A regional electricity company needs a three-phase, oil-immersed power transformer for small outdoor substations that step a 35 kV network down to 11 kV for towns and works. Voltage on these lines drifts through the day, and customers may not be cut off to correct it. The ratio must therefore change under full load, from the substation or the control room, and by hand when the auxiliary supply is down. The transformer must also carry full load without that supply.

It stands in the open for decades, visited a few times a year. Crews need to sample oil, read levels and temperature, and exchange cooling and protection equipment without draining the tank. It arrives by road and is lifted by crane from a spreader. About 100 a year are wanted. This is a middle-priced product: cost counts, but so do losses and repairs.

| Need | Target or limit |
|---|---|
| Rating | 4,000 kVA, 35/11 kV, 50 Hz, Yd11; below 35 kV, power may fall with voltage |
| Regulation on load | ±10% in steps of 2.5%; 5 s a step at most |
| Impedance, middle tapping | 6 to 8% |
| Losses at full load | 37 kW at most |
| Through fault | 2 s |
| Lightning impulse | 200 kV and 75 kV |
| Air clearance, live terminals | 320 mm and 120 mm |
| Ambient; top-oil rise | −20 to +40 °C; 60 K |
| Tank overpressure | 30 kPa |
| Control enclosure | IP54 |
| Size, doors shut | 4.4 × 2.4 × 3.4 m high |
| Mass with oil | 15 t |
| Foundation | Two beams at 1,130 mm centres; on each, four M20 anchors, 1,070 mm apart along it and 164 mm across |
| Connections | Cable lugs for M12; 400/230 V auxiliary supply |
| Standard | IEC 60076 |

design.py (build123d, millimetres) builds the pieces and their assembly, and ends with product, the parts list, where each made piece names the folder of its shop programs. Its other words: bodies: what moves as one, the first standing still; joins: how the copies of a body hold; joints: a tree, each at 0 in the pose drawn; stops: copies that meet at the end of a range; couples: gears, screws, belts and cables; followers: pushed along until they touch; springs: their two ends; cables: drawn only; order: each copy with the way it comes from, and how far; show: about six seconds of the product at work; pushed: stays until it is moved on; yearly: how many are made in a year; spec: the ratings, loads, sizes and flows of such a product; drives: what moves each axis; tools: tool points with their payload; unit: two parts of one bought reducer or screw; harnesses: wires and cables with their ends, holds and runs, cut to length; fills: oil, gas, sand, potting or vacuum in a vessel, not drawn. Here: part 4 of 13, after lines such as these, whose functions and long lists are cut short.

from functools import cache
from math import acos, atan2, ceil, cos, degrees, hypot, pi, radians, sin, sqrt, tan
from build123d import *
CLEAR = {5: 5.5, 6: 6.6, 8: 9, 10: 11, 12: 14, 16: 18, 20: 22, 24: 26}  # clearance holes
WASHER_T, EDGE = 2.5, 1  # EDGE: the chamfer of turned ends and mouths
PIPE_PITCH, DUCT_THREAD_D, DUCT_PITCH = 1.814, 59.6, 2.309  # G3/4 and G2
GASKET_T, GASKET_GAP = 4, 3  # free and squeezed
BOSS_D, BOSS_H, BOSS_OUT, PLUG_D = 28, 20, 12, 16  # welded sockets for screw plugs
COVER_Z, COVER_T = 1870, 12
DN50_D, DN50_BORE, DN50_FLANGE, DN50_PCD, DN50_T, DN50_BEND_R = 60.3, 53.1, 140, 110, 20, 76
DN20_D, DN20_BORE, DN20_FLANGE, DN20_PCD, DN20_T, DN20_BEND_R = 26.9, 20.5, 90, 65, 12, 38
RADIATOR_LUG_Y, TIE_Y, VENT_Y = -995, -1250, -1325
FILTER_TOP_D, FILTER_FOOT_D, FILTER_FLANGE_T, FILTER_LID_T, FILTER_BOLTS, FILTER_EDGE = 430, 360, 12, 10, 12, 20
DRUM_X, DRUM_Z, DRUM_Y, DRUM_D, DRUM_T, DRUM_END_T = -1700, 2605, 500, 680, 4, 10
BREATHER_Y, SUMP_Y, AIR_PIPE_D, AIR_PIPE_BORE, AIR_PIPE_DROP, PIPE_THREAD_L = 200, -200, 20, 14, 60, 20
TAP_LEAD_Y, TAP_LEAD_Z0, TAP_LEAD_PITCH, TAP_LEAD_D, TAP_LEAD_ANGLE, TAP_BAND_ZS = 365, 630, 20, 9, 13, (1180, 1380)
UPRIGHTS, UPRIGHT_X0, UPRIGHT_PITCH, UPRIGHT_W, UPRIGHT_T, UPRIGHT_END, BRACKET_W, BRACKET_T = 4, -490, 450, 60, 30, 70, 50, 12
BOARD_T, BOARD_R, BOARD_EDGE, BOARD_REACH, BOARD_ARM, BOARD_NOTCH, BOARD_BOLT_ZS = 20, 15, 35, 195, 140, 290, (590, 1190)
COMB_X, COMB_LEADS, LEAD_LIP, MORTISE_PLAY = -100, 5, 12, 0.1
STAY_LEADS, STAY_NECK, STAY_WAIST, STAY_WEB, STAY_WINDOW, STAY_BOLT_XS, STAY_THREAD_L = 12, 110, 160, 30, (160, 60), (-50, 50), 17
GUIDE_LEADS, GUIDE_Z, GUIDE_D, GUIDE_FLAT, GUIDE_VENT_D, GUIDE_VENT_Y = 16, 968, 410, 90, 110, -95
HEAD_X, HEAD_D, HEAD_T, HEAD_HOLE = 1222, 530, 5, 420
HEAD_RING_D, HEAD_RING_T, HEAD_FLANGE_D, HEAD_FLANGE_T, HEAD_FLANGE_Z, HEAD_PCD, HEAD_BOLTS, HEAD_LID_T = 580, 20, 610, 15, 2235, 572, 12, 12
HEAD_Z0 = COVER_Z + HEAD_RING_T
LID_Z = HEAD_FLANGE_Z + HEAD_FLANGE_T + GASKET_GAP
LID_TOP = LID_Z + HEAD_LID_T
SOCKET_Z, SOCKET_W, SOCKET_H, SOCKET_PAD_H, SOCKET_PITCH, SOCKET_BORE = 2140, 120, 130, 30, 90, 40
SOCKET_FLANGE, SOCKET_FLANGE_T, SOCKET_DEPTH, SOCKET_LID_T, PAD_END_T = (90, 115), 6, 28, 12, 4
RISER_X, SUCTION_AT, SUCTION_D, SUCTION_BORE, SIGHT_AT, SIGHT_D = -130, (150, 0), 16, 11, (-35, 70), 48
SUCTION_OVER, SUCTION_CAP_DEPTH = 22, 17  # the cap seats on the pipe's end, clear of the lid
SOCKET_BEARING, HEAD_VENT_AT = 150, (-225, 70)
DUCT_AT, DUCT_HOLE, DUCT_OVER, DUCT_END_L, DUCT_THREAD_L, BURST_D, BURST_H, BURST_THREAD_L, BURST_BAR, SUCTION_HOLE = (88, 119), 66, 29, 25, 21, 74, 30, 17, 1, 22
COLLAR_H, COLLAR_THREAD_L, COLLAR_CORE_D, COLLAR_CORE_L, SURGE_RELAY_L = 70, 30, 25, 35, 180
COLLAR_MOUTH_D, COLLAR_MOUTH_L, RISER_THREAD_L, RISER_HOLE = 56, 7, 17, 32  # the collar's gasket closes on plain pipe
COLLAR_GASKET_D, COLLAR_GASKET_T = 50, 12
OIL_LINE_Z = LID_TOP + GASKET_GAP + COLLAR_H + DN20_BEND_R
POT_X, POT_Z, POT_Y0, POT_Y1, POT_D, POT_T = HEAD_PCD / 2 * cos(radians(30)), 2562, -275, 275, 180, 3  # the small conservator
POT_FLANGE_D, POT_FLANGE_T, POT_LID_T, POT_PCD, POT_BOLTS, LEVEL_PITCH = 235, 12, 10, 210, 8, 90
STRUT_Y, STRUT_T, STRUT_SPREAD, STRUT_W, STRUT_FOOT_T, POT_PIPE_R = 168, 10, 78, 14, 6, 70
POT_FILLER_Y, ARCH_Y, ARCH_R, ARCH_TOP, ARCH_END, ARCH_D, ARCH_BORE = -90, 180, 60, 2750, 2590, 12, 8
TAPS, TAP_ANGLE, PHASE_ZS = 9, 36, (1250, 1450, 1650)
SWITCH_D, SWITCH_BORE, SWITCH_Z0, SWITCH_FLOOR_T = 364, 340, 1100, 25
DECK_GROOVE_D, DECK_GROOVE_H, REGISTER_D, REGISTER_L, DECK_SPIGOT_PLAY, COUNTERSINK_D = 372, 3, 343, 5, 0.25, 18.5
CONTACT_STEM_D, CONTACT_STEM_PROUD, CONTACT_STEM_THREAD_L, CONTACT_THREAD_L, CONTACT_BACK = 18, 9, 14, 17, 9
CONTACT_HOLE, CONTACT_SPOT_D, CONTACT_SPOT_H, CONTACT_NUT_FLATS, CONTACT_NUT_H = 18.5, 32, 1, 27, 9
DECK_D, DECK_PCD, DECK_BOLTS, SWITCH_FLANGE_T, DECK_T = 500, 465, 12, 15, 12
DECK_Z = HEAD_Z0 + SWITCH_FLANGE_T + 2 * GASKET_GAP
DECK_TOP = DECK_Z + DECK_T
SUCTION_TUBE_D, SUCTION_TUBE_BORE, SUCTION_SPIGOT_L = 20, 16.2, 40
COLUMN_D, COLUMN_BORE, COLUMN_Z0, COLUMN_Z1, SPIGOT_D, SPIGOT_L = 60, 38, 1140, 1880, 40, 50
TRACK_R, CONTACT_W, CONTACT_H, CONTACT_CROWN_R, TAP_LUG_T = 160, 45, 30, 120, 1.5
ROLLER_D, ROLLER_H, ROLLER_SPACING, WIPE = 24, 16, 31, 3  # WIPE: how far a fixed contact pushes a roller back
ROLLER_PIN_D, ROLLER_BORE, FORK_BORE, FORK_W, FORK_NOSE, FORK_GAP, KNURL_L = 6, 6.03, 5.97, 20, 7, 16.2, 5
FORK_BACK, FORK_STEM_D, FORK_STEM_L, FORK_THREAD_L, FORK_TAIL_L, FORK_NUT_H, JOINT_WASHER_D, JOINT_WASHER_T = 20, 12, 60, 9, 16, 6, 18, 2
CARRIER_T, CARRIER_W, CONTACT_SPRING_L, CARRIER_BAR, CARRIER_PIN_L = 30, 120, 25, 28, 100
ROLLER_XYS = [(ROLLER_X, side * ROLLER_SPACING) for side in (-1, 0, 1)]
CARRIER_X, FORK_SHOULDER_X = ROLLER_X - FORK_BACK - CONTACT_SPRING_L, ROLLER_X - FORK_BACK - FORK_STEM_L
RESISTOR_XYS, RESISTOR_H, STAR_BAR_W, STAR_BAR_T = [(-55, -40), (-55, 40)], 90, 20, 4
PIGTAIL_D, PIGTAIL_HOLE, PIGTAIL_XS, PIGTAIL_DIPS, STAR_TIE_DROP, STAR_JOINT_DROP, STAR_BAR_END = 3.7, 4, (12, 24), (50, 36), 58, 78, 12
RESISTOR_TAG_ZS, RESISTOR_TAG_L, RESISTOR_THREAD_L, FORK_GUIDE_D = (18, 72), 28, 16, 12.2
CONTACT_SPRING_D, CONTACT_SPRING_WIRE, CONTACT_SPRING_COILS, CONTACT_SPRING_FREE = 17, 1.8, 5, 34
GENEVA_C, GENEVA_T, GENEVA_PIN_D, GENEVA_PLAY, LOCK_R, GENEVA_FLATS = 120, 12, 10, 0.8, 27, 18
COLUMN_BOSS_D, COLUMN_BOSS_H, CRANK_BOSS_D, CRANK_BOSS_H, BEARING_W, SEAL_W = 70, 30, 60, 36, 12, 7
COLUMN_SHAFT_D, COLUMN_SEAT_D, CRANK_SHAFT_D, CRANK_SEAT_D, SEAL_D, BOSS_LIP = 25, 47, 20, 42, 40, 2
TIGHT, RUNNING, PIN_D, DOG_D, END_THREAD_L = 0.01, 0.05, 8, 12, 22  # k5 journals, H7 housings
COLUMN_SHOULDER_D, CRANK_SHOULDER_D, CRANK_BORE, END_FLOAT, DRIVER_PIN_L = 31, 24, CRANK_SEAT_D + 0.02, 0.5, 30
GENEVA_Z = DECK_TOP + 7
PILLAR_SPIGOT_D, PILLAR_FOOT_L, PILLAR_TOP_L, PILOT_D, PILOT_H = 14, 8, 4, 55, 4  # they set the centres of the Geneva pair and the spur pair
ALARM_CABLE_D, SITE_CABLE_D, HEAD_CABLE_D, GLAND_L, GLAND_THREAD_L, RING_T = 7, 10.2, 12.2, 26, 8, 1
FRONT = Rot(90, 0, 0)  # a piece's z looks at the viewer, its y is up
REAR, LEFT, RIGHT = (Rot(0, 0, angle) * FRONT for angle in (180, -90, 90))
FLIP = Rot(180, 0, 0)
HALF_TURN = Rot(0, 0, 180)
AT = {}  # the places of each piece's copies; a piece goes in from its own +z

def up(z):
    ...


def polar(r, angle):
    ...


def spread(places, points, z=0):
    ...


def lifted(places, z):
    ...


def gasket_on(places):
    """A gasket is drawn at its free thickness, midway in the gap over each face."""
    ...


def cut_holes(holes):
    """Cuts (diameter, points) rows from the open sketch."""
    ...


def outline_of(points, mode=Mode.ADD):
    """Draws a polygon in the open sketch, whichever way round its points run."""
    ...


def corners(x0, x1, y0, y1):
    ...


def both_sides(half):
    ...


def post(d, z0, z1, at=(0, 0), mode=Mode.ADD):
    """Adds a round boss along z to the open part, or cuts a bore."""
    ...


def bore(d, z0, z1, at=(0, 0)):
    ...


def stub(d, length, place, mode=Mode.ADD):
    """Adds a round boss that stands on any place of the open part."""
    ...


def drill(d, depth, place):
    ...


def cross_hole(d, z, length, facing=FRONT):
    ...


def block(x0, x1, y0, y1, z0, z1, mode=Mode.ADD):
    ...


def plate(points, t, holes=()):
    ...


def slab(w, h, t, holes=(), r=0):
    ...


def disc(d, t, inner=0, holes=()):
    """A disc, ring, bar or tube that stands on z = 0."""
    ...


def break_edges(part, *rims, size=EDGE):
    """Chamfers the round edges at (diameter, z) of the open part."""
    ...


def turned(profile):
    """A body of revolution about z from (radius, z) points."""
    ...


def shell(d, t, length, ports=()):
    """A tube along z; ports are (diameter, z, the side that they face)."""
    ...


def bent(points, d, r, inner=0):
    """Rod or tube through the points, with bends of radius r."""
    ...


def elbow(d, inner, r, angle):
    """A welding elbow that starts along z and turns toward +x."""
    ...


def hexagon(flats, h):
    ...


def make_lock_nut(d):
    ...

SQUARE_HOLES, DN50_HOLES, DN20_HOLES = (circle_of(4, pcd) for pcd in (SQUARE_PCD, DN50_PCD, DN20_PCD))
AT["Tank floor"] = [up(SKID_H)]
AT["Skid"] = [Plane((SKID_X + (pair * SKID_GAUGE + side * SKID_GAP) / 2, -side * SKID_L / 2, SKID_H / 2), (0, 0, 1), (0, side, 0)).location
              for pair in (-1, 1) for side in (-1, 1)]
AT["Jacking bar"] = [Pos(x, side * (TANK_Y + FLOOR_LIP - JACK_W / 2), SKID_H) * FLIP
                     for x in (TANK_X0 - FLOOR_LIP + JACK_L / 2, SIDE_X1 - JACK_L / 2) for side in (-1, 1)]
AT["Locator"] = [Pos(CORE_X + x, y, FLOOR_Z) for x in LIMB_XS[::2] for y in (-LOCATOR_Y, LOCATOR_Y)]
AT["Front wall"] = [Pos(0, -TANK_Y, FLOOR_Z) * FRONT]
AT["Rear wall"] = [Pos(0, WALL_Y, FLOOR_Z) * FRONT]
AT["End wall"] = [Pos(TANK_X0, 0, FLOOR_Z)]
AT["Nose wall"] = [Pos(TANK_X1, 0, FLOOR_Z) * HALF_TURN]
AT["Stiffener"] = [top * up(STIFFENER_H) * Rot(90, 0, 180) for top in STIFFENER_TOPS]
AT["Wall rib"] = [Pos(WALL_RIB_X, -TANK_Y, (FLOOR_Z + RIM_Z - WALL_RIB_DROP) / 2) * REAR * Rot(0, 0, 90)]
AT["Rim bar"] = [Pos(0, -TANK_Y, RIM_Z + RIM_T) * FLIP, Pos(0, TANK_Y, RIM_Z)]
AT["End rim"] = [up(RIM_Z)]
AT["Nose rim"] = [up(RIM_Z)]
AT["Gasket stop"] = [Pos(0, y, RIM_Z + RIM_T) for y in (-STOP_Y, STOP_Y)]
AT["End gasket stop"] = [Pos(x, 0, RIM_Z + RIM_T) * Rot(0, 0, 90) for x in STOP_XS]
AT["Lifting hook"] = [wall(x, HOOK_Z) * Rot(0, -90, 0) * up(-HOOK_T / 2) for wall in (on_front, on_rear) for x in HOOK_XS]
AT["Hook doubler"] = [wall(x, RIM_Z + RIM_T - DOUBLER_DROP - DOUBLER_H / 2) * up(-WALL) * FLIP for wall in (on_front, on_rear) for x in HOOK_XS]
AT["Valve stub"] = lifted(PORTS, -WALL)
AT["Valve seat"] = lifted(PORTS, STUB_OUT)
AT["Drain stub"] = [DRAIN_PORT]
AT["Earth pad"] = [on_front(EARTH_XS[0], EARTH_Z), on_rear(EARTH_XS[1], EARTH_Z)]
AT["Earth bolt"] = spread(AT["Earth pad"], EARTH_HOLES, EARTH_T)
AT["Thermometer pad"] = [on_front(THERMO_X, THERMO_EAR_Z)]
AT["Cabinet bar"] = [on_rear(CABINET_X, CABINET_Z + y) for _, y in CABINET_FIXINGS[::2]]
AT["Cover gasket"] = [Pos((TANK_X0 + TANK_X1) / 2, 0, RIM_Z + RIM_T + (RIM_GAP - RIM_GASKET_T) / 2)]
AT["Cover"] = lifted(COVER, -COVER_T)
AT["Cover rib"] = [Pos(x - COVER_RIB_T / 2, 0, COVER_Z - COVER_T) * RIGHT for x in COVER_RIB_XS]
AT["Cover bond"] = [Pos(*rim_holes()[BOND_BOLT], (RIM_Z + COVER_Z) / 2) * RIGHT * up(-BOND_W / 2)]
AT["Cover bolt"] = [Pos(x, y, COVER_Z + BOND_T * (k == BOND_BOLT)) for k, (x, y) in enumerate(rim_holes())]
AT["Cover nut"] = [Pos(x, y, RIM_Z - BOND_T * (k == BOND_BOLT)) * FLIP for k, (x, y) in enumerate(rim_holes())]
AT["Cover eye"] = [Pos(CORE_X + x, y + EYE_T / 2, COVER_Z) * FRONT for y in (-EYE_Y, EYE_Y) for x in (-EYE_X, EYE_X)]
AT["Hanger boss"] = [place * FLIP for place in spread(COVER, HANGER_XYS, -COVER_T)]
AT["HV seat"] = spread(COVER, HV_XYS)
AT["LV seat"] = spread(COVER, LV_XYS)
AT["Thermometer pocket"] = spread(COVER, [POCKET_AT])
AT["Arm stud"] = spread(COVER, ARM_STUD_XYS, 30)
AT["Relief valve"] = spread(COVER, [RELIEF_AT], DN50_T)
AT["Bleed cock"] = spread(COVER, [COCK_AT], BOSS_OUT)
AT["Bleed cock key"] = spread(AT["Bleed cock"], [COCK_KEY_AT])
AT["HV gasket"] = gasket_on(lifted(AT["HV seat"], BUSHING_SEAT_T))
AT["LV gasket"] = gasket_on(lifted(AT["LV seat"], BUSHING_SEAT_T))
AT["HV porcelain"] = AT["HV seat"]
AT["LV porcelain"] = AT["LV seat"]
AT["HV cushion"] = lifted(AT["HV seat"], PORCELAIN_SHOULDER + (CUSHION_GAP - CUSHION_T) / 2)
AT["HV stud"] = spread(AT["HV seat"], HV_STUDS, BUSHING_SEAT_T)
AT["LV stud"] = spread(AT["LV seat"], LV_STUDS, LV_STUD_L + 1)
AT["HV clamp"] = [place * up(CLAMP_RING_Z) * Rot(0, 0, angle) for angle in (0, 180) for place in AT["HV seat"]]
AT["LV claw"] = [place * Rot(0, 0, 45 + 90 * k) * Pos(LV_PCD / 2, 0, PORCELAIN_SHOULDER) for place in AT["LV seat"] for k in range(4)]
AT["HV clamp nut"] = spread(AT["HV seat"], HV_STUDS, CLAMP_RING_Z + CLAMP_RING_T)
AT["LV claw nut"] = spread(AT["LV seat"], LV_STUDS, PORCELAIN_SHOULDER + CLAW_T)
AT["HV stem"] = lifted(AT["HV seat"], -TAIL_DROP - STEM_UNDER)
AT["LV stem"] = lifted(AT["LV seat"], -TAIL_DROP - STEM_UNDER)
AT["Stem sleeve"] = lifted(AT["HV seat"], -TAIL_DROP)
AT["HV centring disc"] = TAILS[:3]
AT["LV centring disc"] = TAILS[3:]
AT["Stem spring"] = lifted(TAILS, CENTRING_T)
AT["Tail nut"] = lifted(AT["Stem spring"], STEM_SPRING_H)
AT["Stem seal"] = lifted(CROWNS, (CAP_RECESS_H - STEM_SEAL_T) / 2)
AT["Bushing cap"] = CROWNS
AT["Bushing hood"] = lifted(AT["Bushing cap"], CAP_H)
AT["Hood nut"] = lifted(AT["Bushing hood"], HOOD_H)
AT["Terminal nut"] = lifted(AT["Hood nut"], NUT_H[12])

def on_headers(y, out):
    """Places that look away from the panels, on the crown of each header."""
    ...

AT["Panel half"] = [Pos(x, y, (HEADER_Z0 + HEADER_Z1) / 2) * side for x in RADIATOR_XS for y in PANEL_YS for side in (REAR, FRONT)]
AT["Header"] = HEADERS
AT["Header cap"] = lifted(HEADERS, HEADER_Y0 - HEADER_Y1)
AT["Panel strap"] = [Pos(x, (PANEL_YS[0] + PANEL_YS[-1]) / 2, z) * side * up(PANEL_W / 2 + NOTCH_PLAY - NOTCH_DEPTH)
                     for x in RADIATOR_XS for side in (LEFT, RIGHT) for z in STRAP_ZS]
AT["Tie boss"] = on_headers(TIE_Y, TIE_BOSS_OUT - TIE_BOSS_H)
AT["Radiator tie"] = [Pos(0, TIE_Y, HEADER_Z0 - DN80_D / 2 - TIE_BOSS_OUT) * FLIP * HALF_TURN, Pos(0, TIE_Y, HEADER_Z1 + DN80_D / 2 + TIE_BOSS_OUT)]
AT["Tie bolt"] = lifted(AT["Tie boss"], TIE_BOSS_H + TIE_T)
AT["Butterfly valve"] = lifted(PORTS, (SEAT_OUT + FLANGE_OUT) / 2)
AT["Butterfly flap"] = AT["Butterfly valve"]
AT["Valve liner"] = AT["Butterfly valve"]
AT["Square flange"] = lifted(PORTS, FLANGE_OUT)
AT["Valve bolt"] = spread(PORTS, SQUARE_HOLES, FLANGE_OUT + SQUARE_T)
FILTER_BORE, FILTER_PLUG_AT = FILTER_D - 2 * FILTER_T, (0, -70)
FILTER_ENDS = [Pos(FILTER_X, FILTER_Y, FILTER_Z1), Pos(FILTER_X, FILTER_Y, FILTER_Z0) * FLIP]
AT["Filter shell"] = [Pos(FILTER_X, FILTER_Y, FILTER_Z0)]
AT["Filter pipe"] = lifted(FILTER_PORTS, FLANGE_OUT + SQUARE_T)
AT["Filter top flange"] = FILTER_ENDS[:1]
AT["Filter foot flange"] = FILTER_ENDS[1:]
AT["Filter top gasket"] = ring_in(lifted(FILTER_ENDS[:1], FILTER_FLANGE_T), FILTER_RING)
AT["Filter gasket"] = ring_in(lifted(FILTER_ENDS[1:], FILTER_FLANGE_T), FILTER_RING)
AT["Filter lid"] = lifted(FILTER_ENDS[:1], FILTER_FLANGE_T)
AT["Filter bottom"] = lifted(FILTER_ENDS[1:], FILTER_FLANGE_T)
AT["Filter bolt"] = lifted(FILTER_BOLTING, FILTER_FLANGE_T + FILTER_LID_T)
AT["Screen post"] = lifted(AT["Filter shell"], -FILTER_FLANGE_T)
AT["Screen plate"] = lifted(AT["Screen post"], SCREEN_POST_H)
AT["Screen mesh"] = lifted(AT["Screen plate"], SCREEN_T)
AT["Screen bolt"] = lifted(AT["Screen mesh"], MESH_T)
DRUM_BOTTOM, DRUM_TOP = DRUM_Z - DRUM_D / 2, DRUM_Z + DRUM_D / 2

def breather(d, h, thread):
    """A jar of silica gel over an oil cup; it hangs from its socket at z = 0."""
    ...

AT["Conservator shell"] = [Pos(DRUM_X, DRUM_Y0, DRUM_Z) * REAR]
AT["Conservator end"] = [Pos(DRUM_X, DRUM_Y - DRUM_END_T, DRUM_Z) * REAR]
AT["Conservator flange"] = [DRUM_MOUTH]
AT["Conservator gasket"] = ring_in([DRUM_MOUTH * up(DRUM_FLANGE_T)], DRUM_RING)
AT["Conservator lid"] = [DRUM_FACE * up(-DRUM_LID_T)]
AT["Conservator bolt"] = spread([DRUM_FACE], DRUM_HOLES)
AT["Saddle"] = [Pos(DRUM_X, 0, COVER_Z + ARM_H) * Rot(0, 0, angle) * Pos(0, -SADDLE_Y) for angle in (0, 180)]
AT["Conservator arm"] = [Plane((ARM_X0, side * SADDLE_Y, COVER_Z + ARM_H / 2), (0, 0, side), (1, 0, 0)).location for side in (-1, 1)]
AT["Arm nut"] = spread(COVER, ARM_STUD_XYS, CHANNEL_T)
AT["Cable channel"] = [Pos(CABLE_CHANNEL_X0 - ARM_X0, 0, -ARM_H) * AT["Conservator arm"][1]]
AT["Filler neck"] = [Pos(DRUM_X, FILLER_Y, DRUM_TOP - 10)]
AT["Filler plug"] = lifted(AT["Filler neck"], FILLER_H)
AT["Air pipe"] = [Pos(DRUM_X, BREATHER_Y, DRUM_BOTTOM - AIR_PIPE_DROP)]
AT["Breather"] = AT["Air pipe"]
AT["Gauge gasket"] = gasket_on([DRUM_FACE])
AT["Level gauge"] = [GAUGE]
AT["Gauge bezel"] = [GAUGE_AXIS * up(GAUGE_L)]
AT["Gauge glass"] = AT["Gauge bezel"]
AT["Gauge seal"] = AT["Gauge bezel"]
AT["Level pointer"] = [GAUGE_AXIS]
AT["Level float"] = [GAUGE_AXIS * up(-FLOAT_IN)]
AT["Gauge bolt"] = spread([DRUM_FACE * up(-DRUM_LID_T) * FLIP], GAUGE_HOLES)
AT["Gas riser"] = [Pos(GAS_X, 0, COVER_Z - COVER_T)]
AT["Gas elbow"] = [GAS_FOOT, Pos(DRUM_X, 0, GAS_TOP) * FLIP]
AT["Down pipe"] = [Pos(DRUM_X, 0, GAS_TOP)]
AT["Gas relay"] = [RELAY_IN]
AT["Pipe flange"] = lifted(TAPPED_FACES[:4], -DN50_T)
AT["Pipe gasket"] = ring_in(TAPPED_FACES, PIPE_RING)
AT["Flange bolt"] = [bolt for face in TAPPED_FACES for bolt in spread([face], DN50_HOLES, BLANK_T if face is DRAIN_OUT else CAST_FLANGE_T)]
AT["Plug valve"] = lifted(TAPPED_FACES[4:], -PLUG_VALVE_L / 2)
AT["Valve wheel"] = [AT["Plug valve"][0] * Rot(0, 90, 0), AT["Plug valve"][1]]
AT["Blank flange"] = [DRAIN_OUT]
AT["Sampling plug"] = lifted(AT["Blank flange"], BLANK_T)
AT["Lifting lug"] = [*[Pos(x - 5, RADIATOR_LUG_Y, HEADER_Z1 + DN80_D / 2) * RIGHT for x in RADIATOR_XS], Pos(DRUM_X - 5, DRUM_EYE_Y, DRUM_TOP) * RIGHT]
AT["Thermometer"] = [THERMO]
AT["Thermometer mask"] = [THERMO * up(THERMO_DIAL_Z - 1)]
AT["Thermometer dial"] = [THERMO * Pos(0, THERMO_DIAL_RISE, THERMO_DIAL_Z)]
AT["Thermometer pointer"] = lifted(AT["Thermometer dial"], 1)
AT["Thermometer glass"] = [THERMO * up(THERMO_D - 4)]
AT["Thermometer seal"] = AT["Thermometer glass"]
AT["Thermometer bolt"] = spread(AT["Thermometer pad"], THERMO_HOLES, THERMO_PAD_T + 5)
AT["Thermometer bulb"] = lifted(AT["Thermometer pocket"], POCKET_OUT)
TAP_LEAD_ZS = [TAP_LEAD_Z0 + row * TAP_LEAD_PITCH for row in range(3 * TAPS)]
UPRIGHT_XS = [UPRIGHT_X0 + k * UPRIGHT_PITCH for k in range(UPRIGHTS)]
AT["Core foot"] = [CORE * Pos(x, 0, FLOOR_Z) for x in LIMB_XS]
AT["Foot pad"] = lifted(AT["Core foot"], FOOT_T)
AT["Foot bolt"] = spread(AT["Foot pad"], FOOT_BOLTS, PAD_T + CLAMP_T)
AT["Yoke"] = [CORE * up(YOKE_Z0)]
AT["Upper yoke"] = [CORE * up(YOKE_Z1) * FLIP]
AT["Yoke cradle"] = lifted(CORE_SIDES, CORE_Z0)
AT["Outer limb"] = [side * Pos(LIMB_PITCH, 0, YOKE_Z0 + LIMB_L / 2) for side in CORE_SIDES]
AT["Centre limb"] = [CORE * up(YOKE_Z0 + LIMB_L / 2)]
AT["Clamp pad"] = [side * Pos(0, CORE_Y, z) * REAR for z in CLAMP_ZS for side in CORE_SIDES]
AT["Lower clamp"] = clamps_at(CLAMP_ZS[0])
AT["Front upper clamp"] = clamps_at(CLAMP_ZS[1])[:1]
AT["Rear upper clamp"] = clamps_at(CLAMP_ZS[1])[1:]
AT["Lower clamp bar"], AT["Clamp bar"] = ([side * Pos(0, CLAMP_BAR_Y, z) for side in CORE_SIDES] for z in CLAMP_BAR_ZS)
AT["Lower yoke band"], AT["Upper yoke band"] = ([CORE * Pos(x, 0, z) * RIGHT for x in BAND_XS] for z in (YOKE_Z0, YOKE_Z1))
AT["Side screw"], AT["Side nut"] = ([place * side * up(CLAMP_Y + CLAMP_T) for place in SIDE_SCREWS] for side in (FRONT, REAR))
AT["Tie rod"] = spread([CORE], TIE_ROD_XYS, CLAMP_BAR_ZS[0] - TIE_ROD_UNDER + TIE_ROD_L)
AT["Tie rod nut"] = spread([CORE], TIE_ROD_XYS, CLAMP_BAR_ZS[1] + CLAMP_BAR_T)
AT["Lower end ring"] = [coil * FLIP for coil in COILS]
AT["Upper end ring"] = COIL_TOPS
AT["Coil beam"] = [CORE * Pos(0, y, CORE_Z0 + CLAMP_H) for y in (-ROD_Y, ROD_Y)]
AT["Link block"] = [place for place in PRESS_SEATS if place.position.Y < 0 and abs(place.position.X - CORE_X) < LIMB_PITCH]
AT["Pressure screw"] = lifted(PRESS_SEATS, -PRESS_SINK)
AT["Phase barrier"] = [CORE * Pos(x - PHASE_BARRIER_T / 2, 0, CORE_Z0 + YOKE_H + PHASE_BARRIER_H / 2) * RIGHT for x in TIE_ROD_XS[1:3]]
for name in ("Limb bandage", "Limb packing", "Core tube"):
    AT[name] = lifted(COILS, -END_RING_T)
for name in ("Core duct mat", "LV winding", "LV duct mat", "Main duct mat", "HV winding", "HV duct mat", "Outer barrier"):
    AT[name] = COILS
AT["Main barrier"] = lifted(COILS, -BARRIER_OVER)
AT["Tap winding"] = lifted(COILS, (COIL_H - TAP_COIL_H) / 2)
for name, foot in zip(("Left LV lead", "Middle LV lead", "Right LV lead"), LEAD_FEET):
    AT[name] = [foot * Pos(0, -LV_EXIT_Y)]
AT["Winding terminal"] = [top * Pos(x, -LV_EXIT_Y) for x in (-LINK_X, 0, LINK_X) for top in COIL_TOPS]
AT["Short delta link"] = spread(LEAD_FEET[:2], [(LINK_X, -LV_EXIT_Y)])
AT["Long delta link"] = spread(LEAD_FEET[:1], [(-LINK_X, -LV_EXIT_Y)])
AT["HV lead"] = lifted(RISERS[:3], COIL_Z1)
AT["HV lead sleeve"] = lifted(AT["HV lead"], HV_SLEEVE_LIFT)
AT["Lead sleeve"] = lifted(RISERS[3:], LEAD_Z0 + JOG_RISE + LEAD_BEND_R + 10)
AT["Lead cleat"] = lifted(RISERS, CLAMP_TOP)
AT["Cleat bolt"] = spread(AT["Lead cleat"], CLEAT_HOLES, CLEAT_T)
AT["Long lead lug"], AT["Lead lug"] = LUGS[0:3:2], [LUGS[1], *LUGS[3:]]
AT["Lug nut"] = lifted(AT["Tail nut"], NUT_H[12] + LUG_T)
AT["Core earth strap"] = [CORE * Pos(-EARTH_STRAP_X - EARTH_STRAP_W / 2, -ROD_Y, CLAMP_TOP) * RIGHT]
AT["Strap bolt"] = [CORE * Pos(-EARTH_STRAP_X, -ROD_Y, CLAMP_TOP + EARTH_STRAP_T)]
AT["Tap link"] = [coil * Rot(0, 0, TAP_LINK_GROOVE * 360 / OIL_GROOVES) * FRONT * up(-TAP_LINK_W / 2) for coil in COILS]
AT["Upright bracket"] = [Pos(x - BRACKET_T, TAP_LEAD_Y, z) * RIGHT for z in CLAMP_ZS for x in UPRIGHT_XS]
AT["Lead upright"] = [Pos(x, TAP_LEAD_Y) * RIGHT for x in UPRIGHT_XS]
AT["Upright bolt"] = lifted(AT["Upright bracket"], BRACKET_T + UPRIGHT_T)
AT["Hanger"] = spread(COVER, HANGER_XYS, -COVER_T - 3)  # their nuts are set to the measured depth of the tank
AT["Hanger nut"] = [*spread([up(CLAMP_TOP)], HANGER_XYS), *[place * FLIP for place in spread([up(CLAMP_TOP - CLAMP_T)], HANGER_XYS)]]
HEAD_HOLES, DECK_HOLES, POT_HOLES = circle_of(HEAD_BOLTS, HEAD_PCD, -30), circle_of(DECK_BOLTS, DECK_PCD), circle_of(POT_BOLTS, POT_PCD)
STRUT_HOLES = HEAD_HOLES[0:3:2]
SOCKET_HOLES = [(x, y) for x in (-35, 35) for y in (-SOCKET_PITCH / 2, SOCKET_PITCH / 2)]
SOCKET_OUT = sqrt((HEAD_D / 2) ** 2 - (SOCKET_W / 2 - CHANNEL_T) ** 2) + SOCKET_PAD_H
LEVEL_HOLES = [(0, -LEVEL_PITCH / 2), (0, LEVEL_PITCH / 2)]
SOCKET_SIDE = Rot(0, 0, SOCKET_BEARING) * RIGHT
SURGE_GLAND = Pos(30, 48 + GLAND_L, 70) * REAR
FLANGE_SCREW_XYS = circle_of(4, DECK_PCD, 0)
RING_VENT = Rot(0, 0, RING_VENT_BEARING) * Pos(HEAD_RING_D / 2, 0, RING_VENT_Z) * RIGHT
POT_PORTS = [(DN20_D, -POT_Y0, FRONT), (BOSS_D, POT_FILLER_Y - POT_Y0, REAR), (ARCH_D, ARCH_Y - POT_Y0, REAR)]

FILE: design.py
@cache
def make_control_socket():
    with BuildPart() as part:
        add(slab(*SOCKET_FLANGE, SOCKET_FLANGE_T, [(CLEAR[6], SOCKET_HOLES)], 6))
        add(slab(44, 94, SOCKET_DEPTH, r=5))
        add(up(SOCKET_DEPTH) * slab(50, 100, SOCKET_LID_T, r=8))  # sprung lid
        fillet(part.edges().group_by(Axis.Z)[-1], 3)
        stub(10, 30, Pos(-15, 50, SOCKET_DEPTH) * RIGHT)  # its hinge
        block(-10, 10, -57, 0, SOCKET_DEPTH, SOCKET_DEPTH + 4)  # thumb tab
        bore(36, 0, SOCKET_DEPTH)
    return part.part


@cache
def make_sight_glass():
    with BuildPart() as part:
        post(SIGHT_D, -HEAD_LID_T, 0)
        post(84, 0, 45)
        chamfer(part.edges().group_by(Axis.Z)[-1], 8)
        bore(SIGHT_D - 10, -HEAD_LID_T, 45)
    return part.part


@cache
def make_sight_pane():
    return disc(SIGHT_D - 10, 6)


@cache
def make_riser_collar():
    return turned([(COLLAR_MOUTH_D / 2, 0), (58, 0), (58, 25), (40, 52), (22, COLLAR_H - 8), (22, COLLAR_H), (DN20_BORE / 2, COLLAR_H), (DN20_BORE / 2, COLLAR_CORE_L + 0.8),
                   (COLLAR_CORE_D / 2, COLLAR_CORE_L), (COLLAR_CORE_D / 2, COLLAR_THREAD_L), (DN20_D / 2, COLLAR_THREAD_L),
                   (DN20_D / 2, COLLAR_MOUTH_L), (COLLAR_MOUTH_D / 2, COLLAR_MOUTH_L)])


@cache
def make_collar_gasket():
    """It is so thick that it seals over a whole turn of the collar, which can so be pointed at the relay."""
    return disc(COLLAR_GASKET_D, COLLAR_GASKET_T, DN20_D)


@cache
def make_riser_elbow():
    return elbow(DN20_D, DN20_BORE, DN20_BEND_R, 90)


@cache
def make_small_flange():
    return disc(DN20_FLANGE, DN20_T, DN20_BORE, [(CLEAR[8], DN20_HOLES)])


@cache
def make_small_gasket():
    return disc(DN20_FLANGE - 4, GASKET_T, DN20_BORE + 1.5, [(CLEAR[8], DN20_HOLES)])

@cache
def make_surge_relay():
    with BuildPart() as part:
        add(up(-48) * slab(118, 96, 140, r=12))
        add(up(92) * slab(130, 108, 16, r=10))  # lid
        post(44, 108, 140, (-36, 0))  # test button's cap
        post(16, 108, 150, (14, 0))  # gas cock
        block(-36, 36, -52, 52, -10, 50)  # window covers
        stub(22, GLAND_L, SURGE_GLAND * FLIP)
        for side in (LEFT, RIGHT):
            stub(45, SURGE_RELAY_L / 2, side)
            add(side * up(SURGE_RELAY_L / 2 - 14) * disc(DN20_FLANGE, 14, 0, [(8, DN20_HOLES)]))
        block(-48, 48, -38, 38, -38, 80, Mode.SUBTRACT)
        cross_hole(DN20_BORE, 0, SURGE_RELAY_L, RIGHT)
    return part.part


@cache
def make_suction_cap():
    with BuildPart() as part:
        add(hexagon(24, 22))
        bore(SUCTION_D, 0, SUCTION_CAP_DEPTH)
    return part.part


SURGE_X = RISER_X + DN20_BEND_R + DN20_T + GASKET_GAP + SURGE_RELAY_L / 2
POT_PIPE_X = SURGE_X + SURGE_RELAY_L / 2 + GASKET_GAP + DN20_T
POT_PIPE_LINE = [(0, 0, 0), (POT_X - POT_PIPE_X, 0, 0), (POT_X - POT_PIPE_X, 0, POT_Z - POT_D / 2 + 20 - OIL_LINE_Z)]
ARCH_RISE, ARCH_DROP = ARCH_TOP - ARCH_R - ARCH_END, ARCH_TOP - ARCH_R - (POT_Z + POT_D / 2 - 8)


@cache
def make_pot_pipe():
    return bent(POT_PIPE_LINE, DN20_D, POT_PIPE_R, DN20_BORE)


@cache
def make_pot_shell():
    return shell(POT_D, POT_T, POT_Y1 - POT_Y0, POT_PORTS)


@cache
def make_pot_end():
    return disc(POT_D, 4)


@cache
def make_pot_flange():
    return disc(POT_FLANGE_D, POT_FLANGE_T, POT_D - 10, [(8, POT_HOLES)])


@cache
def make_pot_gasket():
    return disc(POT_PCD - 10, GASKET_T, POT_D - 8)


@cache
def make_pot_lid():
    return disc(POT_FLANGE_D, POT_LID_T, 0, [(CLEAR[8], POT_HOLES), (10, LEVEL_HOLES)])


@cache
def make_level_glass():
    with BuildPart() as part:
        add(slab(44, LEVEL_PITCH + 36, 18, r=5))
        block(-9, 9, -32, 32, 14, 18, Mode.SUBTRACT)
        for at in LEVEL_HOLES:  # hollow screws
            post(10, -12, 0, at)
            add(Pos(*at, 18) * hexagon(17, 5))
            bore(4, -12, 10, at)
        drill(6, LEVEL_PITCH, Pos(*LEVEL_HOLES[0], 8) * REAR)
    return part.part


@cache
def make_pot_strut():
    rise = POT_Z - LID_TOP - STRUT_FOOT_T
    half = [(12, 0), (STRUT_SPREAD + STRUT_W / 2, rise - 35), (STRUT_SPREAD - STRUT_W / 2, rise - 35), (5, 28)]
    return plate([*half, *[(-x, y) for x, y in reversed(half)]], STRUT_T, [(POT_D, [(0, rise)])])


@cache
def make_strut_foot():
    return plate(corners(-15, 15, -16, 36), STRUT_FOOT_T, [(CLEAR[12], [(0, 0)])])


@cache
def make_breather_arch():
    with BuildPart() as part:
        add(disc(ARCH_D, ARCH_RISE, ARCH_BORE))
        add(up(ARCH_RISE) * elbow(ARCH_D, ARCH_BORE, ARCH_R, 180))
        add(Pos(2 * ARCH_R, 0, ARCH_RISE - ARCH_DROP) * disc(ARCH_D, ARCH_DROP, ARCH_BORE))
    return part.part


@cache
def make_pot_breather():
    return breather(56, 100, ARCH_D)


HEAD = Pos(HEAD_X, 0, 0)
LID = [HEAD * up(LID_TOP)]
SOCKET = HEAD * up(SOCKET_Z) * SOCKET_SIDE * up(SOCKET_OUT)
SURGE = HEAD * Pos(SURGE_X, 0, OIL_LINE_Z)
SURGE_FACES = [SURGE * side * up(SURGE_RELAY_L / 2) for side in (LEFT, RIGHT)]
POT = HEAD * Pos(POT_X, 0, POT_Z)
POT_MOUTH = POT * Pos(0, POT_Y0) * FRONT

AT["Head ring"] = [HEAD * up(COVER_Z)]
AT["Ring plug"] = [AT["Head ring"][0] * RING_VENT]
AT["Head shell"] = [HEAD * up(HEAD_Z0)]
AT["Head flange"] = [HEAD * up(HEAD_FLANGE_Z)]
AT["Head gasket"] = gasket_on(lifted(AT["Head flange"], HEAD_FLANGE_T))
AT["Head lid"] = [HEAD * up(LID_Z)]
AT["Head bolt"] = spread(LID, [at for at in HEAD_HOLES if at not in STRUT_HOLES])
AT["Strut bolt"] = spread(LID, STRUT_HOLES, STRUT_FOOT_T)
AT["Socket pad"] = [SOCKET * Pos(0, -SOCKET_H / 2) * Rot(-90, 0, 0)]
AT["Socket pad end"] = [HEAD * Rot(0, 0, SOCKET_BEARING) * up(SOCKET_Z + z) for z in (-SOCKET_H / 2, SOCKET_H / 2 - PAD_END_T)]
AT["Socket gasket"] = gasket_on([SOCKET])
AT["Control socket"] = [SOCKET * up(GASKET_GAP)]
AT["Socket bolt"] = spread(AT["Control socket"], SOCKET_HOLES, SOCKET_FLANGE_T)
AT["Sight glass"] = spread(LID, [SIGHT_AT])
AT["Sight pane"] = lifted(AT["Sight glass"], 36)
AT["Collar gasket"] = spread(LID, [(RISER_X, 0)], (GASKET_GAP + COLLAR_MOUTH_L - COLLAR_GASKET_T) / 2)
AT["Riser collar"] = spread(LID, [(RISER_X, 0)], GASKET_GAP)
AT["Riser elbow"] = lifted(AT["Riser collar"], COLLAR_H)
AT["Suction grommet"] = spread(AT["Head lid"], [SUCTION_AT])
AT["Suction cap"] = spread(LID, [SUCTION_AT], SUCTION_OVER - SUCTION_CAP_DEPTH)
AT["Duct grommet"] = spread(AT["Head lid"], [DUCT_AT])
AT["Bursting disc"] = spread(LID, [DUCT_AT], DUCT_OVER - BURST_THREAD_L)
AT["Surge relay"] = [SURGE]
AT["Small gasket"] = gasket_on(SURGE_FACES)
AT["Small flange"] = lifted(SURGE_FACES, GASKET_GAP)
AT["Relay bolt"] = spread(AT["Small flange"], DN20_HOLES, DN20_T)
AT["Pot pipe"] = [HEAD * Pos(POT_PIPE_X, 0, OIL_LINE_Z)]
AT["Pot shell"] = [POT * Pos(0, POT_Y0) * REAR]
AT["Pot end"] = [POT * Pos(0, POT_Y1) * REAR]
AT["Pot flange"] = [POT_MOUTH]
AT["Pot gasket"] = gasket_on([POT_MOUTH * up(POT_FLANGE_T)])
AT["Pot lid"] = [POT_MOUTH * up(POT_FLANGE_T + GASKET_GAP)]
AT["Pot bolt"] = spread(AT["Pot lid"], POT_HOLES, POT_LID_T)
AT["Level glass"] = lifted(AT["Pot lid"], POT_LID_T)
AT["Strut foot"] = [place * Rot(0, 0, angle) for place, angle in zip(spread(LID, STRUT_HOLES), (180, 0))]
AT["Pot strut"] = [LID[0] * Pos(POT_X, y + STRUT_T / 2, STRUT_FOOT_T) * FRONT for y in (-STRUT_Y, STRUT_Y)]
AT["Breather arch"] = [HEAD * Pos(POT_X - 2 * ARCH_R, ARCH_Y, ARCH_END)]
AT["Pot breather"] = AT["Breather arch"]

PLUG_MOUTHS = [*on_headers(VENT_Y, BOSS_OUT), Pos(DRUM_X, SUMP_Y, DRUM_BOTTOM + DRUM_T - BOSS_H) * FLIP, POT * Pos(0, POT_FILLER_Y, POT_D / 2 + BOSS_OUT)]
AT["Plug boss"] = lifted(PLUG_MOUTHS + AT["Bleed cock"], -BOSS_H)
AT["Screw plug"] = [*PLUG_MOUTHS, *spread(FILTER_ENDS, [FILTER_PLUG_AT], FILTER_FLANGE_T + FILTER_LID_T), *spread(LID, [HEAD_VENT_AT])]

# ---------------------------------------------------------------- tap switch

TAP_BEARINGS = [(k - (TAPS - 1) / 2) * TAP_ANGLE for k in range(TAPS)]
SWITCH_Z1, SUCTION_Z0 = DECK_Z + DECK_GROOVE_H, SWITCH_Z0 + SWITCH_FLOOR_T + 15
RISER_L, SUCTION_L, DUCT_L = LID_TOP + 28 - DECK_Z, LID_TOP + SUCTION_OVER - DECK_Z + SUCTION_SPIGOT_L, LID_TOP + DUCT_OVER - DECK_TOP
CONTACT_MOUTHS = [Rot(0, 0, angle) * Pos(SWITCH_D / 2, 0, z - SWITCH_Z0) * RIGHT for z in PHASE_ZS for angle in TAP_BEARINGS]
TAP_LEAD_R = (SWITCH_D + TAP_LEAD_D) / 2
TAP_LEAD_BEARINGS = [180 - angle + side * TAP_LEAD_ANGLE for angle in TAP_BEARINGS for side in (1, 0, -1)]
TAP_LEAD_HOLES = [(polar(TAP_LEAD_R, angle)[0], z) for angle, z in zip(TAP_LEAD_BEARINGS, TAP_LEAD_ZS)]
COMB_L, COMB_ZS = (COMB_LEADS - 1) * TAP_LEAD_PITCH + 2 * LEAD_LIP, [TAP_LEAD_ZS[row] for row in (COMB_LEADS // 2, -1 - COMB_LEADS // 2)]


@cache
def make_switch_cylinder():
    top = SWITCH_Z1 - SWITCH_Z0
    with BuildPart() as part:
        add(disc(SWITCH_D, top, SWITCH_BORE))
        bore(REGISTER_D, top - REGISTER_L, top)  # for the deck's spigot
        with Locations(*CONTACT_MOUTHS):
            CounterBoreHole(CONTACT_HOLE / 2, CONTACT_SPOT_D / 2, CONTACT_SPOT_H, SWITCH_D - SWITCH_BORE)
    return part.part


@cache
def make_switch_flange():
    """Its own sunk screws keep the tank tight while the deck is off."""
    with BuildPart() as part:
        add(disc(DECK_D, SWITCH_FLANGE_T, SWITCH_D + 0.1, [(CLEAR[10], DECK_HOLES)]))
        with Locations(*[(x, y, SWITCH_FLANGE_T) for x, y in FLANGE_SCREW_XYS]):
            CounterSinkHole(CLEAR[8] / 2, COUNTERSINK_D / 2, counter_sink_angle=90)
    return part.part


@cache
def make_switch_floor():
    seat = SWITCH_FLOOR_T - BEARING_W
    with BuildPart() as part:
        post(SWITCH_BORE - 0.1, 0, SWITCH_FLOOR_T)
        bore(COLUMN_SEAT_D, seat, SWITCH_FLOOR_T)
        bore(38, seat - BOSS_LIP, seat)
        for x in STAY_BOLT_XS:
            bore(8, 0, STAY_THREAD_L, (x, 0))
    return part.part


@cache
def make_lead_board():
    """Bolted to the last upright, it holds each tap lead where this turns toward the switch."""
    middle, half = sum(BOARD_BOLT_ZS) / 2, (BOARD_BOLT_ZS[1] - BOARD_BOLT_ZS[0]) / 2 + BOARD_EDGE
    bolt_x = UPRIGHT_XS[-1] + UPRIGHT_T / 2 - HEAD_X
    with BuildPart() as part:
        with BuildSketch() as side:
            with Locations((0, middle)):
                outline_of(both_sides([(bolt_x - BOARD_EDGE, half), (BOARD_REACH, half), (BOARD_REACH, half - BOARD_ARM), (BOARD_REACH - BOARD_NOTCH, BOARD_EDGE)]))
            fillet(side.vertices(), BOARD_R)
            cut_holes([(TAP_LEAD_D, TAP_LEAD_HOLES), (CLEAR[10], [(bolt_x, z) for z in BOARD_BOLT_ZS])])
            with Locations(*[(COMB_X, z) for z in COMB_ZS]):
                SlotCenterToCenter(COMB_L, BOARD_T + MORTISE_PLAY, rotation=90, mode=Mode.SUBTRACT)  # mortises
        extrude(amount=BOARD_T)
    return part.part


@cache
def make_lead_comb():
    """Housed in the board, it holds the leads that run on to the ends of the board's arms."""
    holes = [(0, (k - COMB_LEADS // 2) * TAP_LEAD_PITCH) for k in range(COMB_LEADS)]
    return plate(corners(-UPRIGHT_W / 2 - BOARD_T, UPRIGHT_W / 2, -COMB_L / 2, COMB_L / 2), BOARD_T, [(TAP_LEAD_D, holes)])


@cache
def make_lead_stay():
    """It hangs under the switch, and holds the leads that cross to its far side."""
    foot, shoulder = TAP_LEAD_Z0 - BOARD_EDGE, TAP_LEAD_ZS[STAY_LEADS - 1] + LEAD_LIP
    with BuildPart() as part:
        with BuildSketch() as side:
            for half, top in ((BOARD_REACH, shoulder), (STAY_WAIST, GUIDE_Z), (STAY_NECK, SWITCH_Z0)):
                outline_of(corners(-half, half, foot, top))
            with Locations((0, SWITCH_Z0 - STAY_WEB)):
                Rectangle(*STAY_WINDOW, align=(Align.CENTER, Align.MAX), mode=Mode.SUBTRACT)
            fillet(side.vertices(), BOARD_R)
            cut_holes([(TAP_LEAD_D, TAP_LEAD_HOLES[:STAY_LEADS])])
        extrude(amount=BOARD_T)
        for x in STAY_BOLT_XS:
            drill(CLEAR[8], STAY_WEB, Pos(x, SWITCH_Z0, BOARD_T / 2) * FRONT)
    return part.part


@cache
def make_lead_guide():
    """It sits on the stay's shoulders, and holds the leads that rise to the switch."""
    with BuildPart() as part:
        with BuildSketch() as plan:
            Circle(GUIDE_D / 2)
            outline_of(corners(-GUIDE_D, GUIDE_D, GUIDE_FLAT, GUIDE_D), Mode.SUBTRACT)
            fillet(plan.vertices().group_by(Axis.Y)[-1], BOARD_R / 3)
            SlotCenterToCenter(2 * (STAY_NECK + BOARD_R), BOARD_T + MORTISE_PLAY, mode=Mode.SUBTRACT)  # mortise
            cut_holes([(TAP_LEAD_D, [polar(TAP_LEAD_R, angle) for angle in TAP_LEAD_BEARINGS[:GUIDE_LEADS]]), (GUIDE_VENT_D, [(0, GUIDE_VENT_Y)])])
        extrude(amount=BOARD_T)
    return part.part


@cache
def make_deck_gasket():
    return disc(DECK_D - 4, GASKET_T, HEAD_HOLE + 4, [(CLEAR[10], DECK_HOLES), (CLEAR[8], FLANGE_SCREW_XYS)])


@cache
def make_deck():
    """The cylinder's end stands in its groove, which centres the column and is the gasket's stop."""
    holes = [(CLEAR[10], DECK_HOLES), (DN20_D, [(RISER_X, 0)]), (SUCTION_D, [SUCTION_AT]), (DN50_BORE, [DUCT_AT]), (PILLAR_SPIGOT_D, PILLAR_XYS)]
    with BuildPart() as part:
        add(disc(DECK_D, DECK_T, COLUMN_BOSS_D, holes))
        add(disc(DECK_GROOVE_D, DECK_GROOVE_H, REGISTER_D - DECK_SPIGOT_PLAY), mode=Mode.SUBTRACT)
    return part.part


COLUMN_BOSS_SEATS = [(COLUMN_SEAT_D, BEARING_W + END_FLOAT), (SEAL_D, BEARING_W + BOSS_LIP + SEAL_W)]  # diameters and depths


@cache
def make_column_boss():
    """Seal and bearing enter from below: the oil presses the seal on its shoulder, and the deck lifts off the bearing."""
    with BuildPart() as part:
        post(COLUMN_BOSS_D, -COLUMN_BOSS_H, 0)
        for d, depth in COLUMN_BOSS_SEATS:
            bore(d, -COLUMN_BOSS_H, depth - COLUMN_BOSS_H)
        bore(COLUMN_SHAFT_D + 3, -COLUMN_BOSS_H, 0)
        break_edges(part, (COLUMN_SEAT_D, -COLUMN_BOSS_H), (SEAL_D, BEARING_W + END_FLOAT - COLUMN_BOSS_H))
    return part.part


@cache
def make_shaft_seal():
    return disc(SEAL_D, SEAL_W, COLUMN_SHAFT_D)


@cache
def make_oil_riser():
    return disc(DN20_D, RISER_L, DN20_BORE)


@cache
def make_relief_duct():
    """It leads the blast of a failed tap change through the dry head to the open air."""
    with BuildPart() as part:
        post(DN50_D, 0, DUCT_L - DUCT_END_L)
        post(DUCT_THREAD_D, 0, DUCT_L)
        bore(DN50_BORE, 0, DUCT_L)
        break_edges(part, (DUCT_THREAD_D, DUCT_L))
    return part.part


@cache
def make_suction_pipe():
    return disc(SUCTION_D, SUCTION_L, SUCTION_BORE)


@cache
def make_suction_tube():
    return disc(SUCTION_TUBE_D, DECK_Z - SUCTION_Z0, SUCTION_TUBE_BORE)  # it insulates the suction line where this passes the contacts


CONTACT_STEM_END = SWITCH_D / 2 + CONTACT_STEM_PROUD - TRACK_R


@cache
def make_fixed_contact():
    """The rollers ride up its crown. The main one leaves it at 7.8 degrees, and the next is met 8.3 degrees and more than a half cycle later.
    A sealing nut holds its stem in the wall, so that it can be renewed; the lug is clamped on the stem's end, whose thread is blind."""
    with BuildPart() as part:
        with BuildSketch(Plane.XZ):
            outline_of(corners(-CONTACT_W / 2, CONTACT_W / 2, -1, CONTACT_BACK))
            for centre, r in ((CONTACT_CROWN_R, CONTACT_CROWN_R), (-TRACK_R, SWITCH_BORE / 2)):
                with Locations((0, centre)):
                    Circle(r, mode=Mode.INTERSECT)
        extrude(amount=CONTACT_H / 2, both=True)
        post(CONTACT_STEM_D, CONTACT_BACK, CONTACT_STEM_END)
        bore(8, CONTACT_STEM_END - CONTACT_THREAD_L, CONTACT_STEM_END)
    return part.part


COLUMN_PIN_ZS = (COLUMN_Z0 + SPIGOT_L / 2, COLUMN_Z1 - SPIGOT_L / 2)


@cache
def make_column():
    length = COLUMN_Z1 - COLUMN_Z0
    with BuildPart() as part:
        add(disc(COLUMN_D, length, COLUMN_BORE))
        bore(SPIGOT_D, 0, SPIGOT_L + 2)
        bore(SPIGOT_D, length - SPIGOT_L - 2, length)
        break_edges(part, (SPIGOT_D, 0), (SPIGOT_D, length), size=EDGE / 2)
        for z in (*PHASE_ZS, *COLUMN_PIN_ZS):
            cross_hole(PIN_D, z - COLUMN_Z0, COLUMN_D)
    return part.part


def column_end(part):
    """The spigot and collar of either end of the column, in the open part."""
    post(SPIGOT_D - 0.1, -SPIGOT_L, 0)
    break_edges(part, (SPIGOT_D - 0.1, -SPIGOT_L))
    post(COLUMN_D - 10, 0, 8)
    cross_hole(PIN_D, -SPIGOT_L / 2, COLUMN_D)

@cache
def make_column_head():
    shoulder = GENEVA_Z - COLUMN_Z1
    top = shoulder + GENEVA_T - 0.5
    with BuildPart() as part:
        column_end(part)
        post(COLUMN_SHOULDER_D, 0, DECK_TOP - COLUMN_BOSS_H - COLUMN_Z1)
        post(COLUMN_SHAFT_D + TIGHT, 0, shoulder)
        break_edges(part, (COLUMN_SHAFT_D + TIGHT, shoulder))
        with BuildSketch(Plane.XY.offset(shoulder)):
            Circle(COLUMN_SHAFT_D / 2 - 1.5 * EDGE)
            Rectangle(GENEVA_FLATS - RUNNING, GENEVA_FLATS - RUNNING, mode=Mode.INTERSECT)
        extrude(amount=top - shoulder)
        bore(8, top - END_THREAD_L, top)
    return part.part


@cache
def make_column_foot():
    shoulder = COLUMN_Z0 - SWITCH_Z0 - SWITCH_FLOOR_T
    with BuildPart() as part:
        column_end(part)
        post(COLUMN_SHOULDER_D, 0, shoulder)
        post(COLUMN_SHAFT_D + TIGHT, 0, shoulder + BEARING_W)
        break_edges(part, (COLUMN_SHAFT_D + TIGHT, shoulder + BEARING_W))
    return part.part


@cache
def make_contact_carrier():
    stop, step, edge = CARRIER_X - CARRIER_BAR, ROLLER_SPACING / 2, CARRIER_W / 2
    with BuildPart() as part:
        with BuildSketch() as plan:
            outline_of(both_sides([(-75, edge), (CARRIER_X, edge)]))
            outline_of(both_sides([(40, edge - 12), (stop, edge - 12), (stop, step + 4), (stop + WIPE, step - 3)]), Mode.SUBTRACT)
            fillet(plan.vertices(), 5.5)
            Circle(COLUMN_D / 2 + 0.05, mode=Mode.SUBTRACT)
        extrude(amount=CARRIER_T / 2, both=True)
        block(CARRIER_X - 15, CARRIER_X + 40, 12 - edge, edge - 12, -CARRIER_T / 2 - 5, -CARRIER_T / 2)  # the shelf keeps the forks upright
        cross_hole(PIN_D, 0, CARRIER_W)
        for _, y in ROLLER_XYS:
            drill(FORK_GUIDE_D, 60, Pos(50, y) * RIGHT)
        for at in RESISTOR_XYS:
            bore(6, CARRIER_T / 2 - RESISTOR_THREAD_L, CARRIER_T / 2, at)
            for x in PIGTAIL_XS:
                bore(PIGTAIL_HOLE, -CARRIER_T / 2, CARRIER_T / 2, (x, at[1]))
    return part.part


@cache
def make_contact_fork():
    """The nut on its stem is only its stop; the star bar or the resistor's ring is clamped on the stem's shoulder, by the tail."""
    shoulder = -FORK_BACK - FORK_STEM_L
    with BuildPart() as part:
        block(-FORK_W / 2, FORK_W / 2, -CARRIER_T / 2, CARRIER_T / 2, -FORK_BACK, FORK_NOSE)
        block(-FORK_W / 2, FORK_W / 2, -FORK_GAP / 2, FORK_GAP / 2, -ROLLER_D / 2 - 1, FORK_NOSE, Mode.SUBTRACT)
        post(FORK_STEM_D, shoulder, -FORK_BACK)
        post(8, shoulder - FORK_TAIL_L, shoulder)
        break_edges(part, (8, shoulder - FORK_TAIL_L), size=EDGE / 2)
        cross_hole(FORK_BORE, 0, CARRIER_T)
    return part.part


@cache
def make_joint_nut():
    """Its captive conical washer, drawn pressed flat on z = 0, keeps a joint of copper tight as this beds in."""
    with BuildPart() as part:
        add(disc(JOINT_WASHER_D, JOINT_WASHER_T, 8.4))
        add(up(JOINT_WASHER_T) * make_lock_nut(8))
    return part.part


@cache
def make_contact_roller():
    with BuildPart() as part:
        add(disc(ROLLER_D, ROLLER_H, ROLLER_BORE))
        break_edges(part, (ROLLER_D, 0), (ROLLER_D, ROLLER_H))
    return part.part


@cache
def make_roller_pin():
    with BuildPart() as part:  # it carries the load current from the roller into the fork
        post(ROLLER_PIN_D, 0, CARRIER_T)
        break_edges(part, (ROLLER_PIN_D, 0), size=EDGE / 2)
    return part.part


@cache
def make_contact_spring():
    return disc(CONTACT_SPRING_D, CONTACT_SPRING_L, CONTACT_SPRING_D - 2 * CONTACT_SPRING_WIRE)  # 55 N as fitted


@cache
def make_star_bar():
    ys = [z - PHASE_ZS[1] for z in PHASE_ZS]
    return plate(corners(-STAR_BAR_W / 2, STAR_BAR_W / 2, ys[0] - STAR_JOINT_DROP - STAR_BAR_END, ys[-1] + STAR_BAR_END), STAR_BAR_T, [(8.4, [(0, y) for y in ys])])


@cache
def make_transition_resistor():
    with BuildPart() as part:
        post(6, -12, 0)
        post(32, 0, RESISTOR_H)
        for z in RESISTOR_TAG_ZS:
            stub(5, RESISTOR_TAG_L, up(z) * RIGHT)  # terminals
    return part.part


COLUMN = HEAD * HALF_TURN
PHASES = [COLUMN * up(z) for z in PHASE_ZS]
CONTACTS = [phase * Rot(0, 0, angle) * Pos(TRACK_R, 0) * RIGHT for phase in PHASES for angle in TAP_BEARINGS]
ROLLERS = spread(PHASES, ROLLER_XYS)
FORKS = [place * RIGHT for place in ROLLERS]
FORK_LIFTS = [0, WIPE, 0] * len(PHASES)  # a main roller stands on its contact, and so its nut is clear of the carrier
FORK_STOPS, FORK_SHOULDERS = ([place * up(-FORK_BACK - back) * Rot(0, 180, 0) for place in FORKS] for back in (CONTACT_SPRING_L + CARRIER_BAR, FORK_STEM_L))

AT["Switch cylinder"] = [COLUMN * up(SWITCH_Z0)]
AT["Switch floor"] = AT["Switch cylinder"]
AT["Switch flange"] = [HEAD * up(HEAD_Z0 + GASKET_GAP)]
AT["Deck gasket"] = gasket_on([HEAD * up(HEAD_Z0), HEAD * up(DECK_Z - GASKET_GAP)])
AT["Flange screw"] = spread(AT["Switch flange"], FLANGE_SCREW_XYS, SWITCH_FLANGE_T - (COUNTERSINK_D - 2.24 * 8) / 2)
AT["Deck"] = [HEAD * up(DECK_Z)]
AT["Deck bolt"] = spread(AT["Deck"], DECK_HOLES, DECK_T)
AT["Relief duct"] = spread(AT["Deck"], [DUCT_AT], DECK_T)
AT["Column boss"] = [HEAD * up(DECK_TOP)]
AT["Shaft seal"] = [HEAD * up(DECK_TOP - COLUMN_BOSS_H + BEARING_W + BOSS_LIP)]
AT["Oil riser"] = spread(AT["Deck"], [(RISER_X, 0)])
AT["Suction pipe"] = spread(AT["Deck"], [SUCTION_AT], -SUCTION_SPIGOT_L)
AT["Suction tube"] = spread([HEAD], [SUCTION_AT], SUCTION_Z0)
AT["Column bearing outer"] = [HEAD * up(z) for z in (SWITCH_Z0 + SWITCH_FLOOR_T - BEARING_W, DECK_TOP - COLUMN_BOSS_H)]
AT["Column bearing inner"] = AT["Column bearing outer"]
AT["Fixed contact"] = CONTACTS
AT["Contact nut"] = lifted(CONTACTS, SWITCH_D / 2 - CONTACT_SPOT_H - TRACK_R)
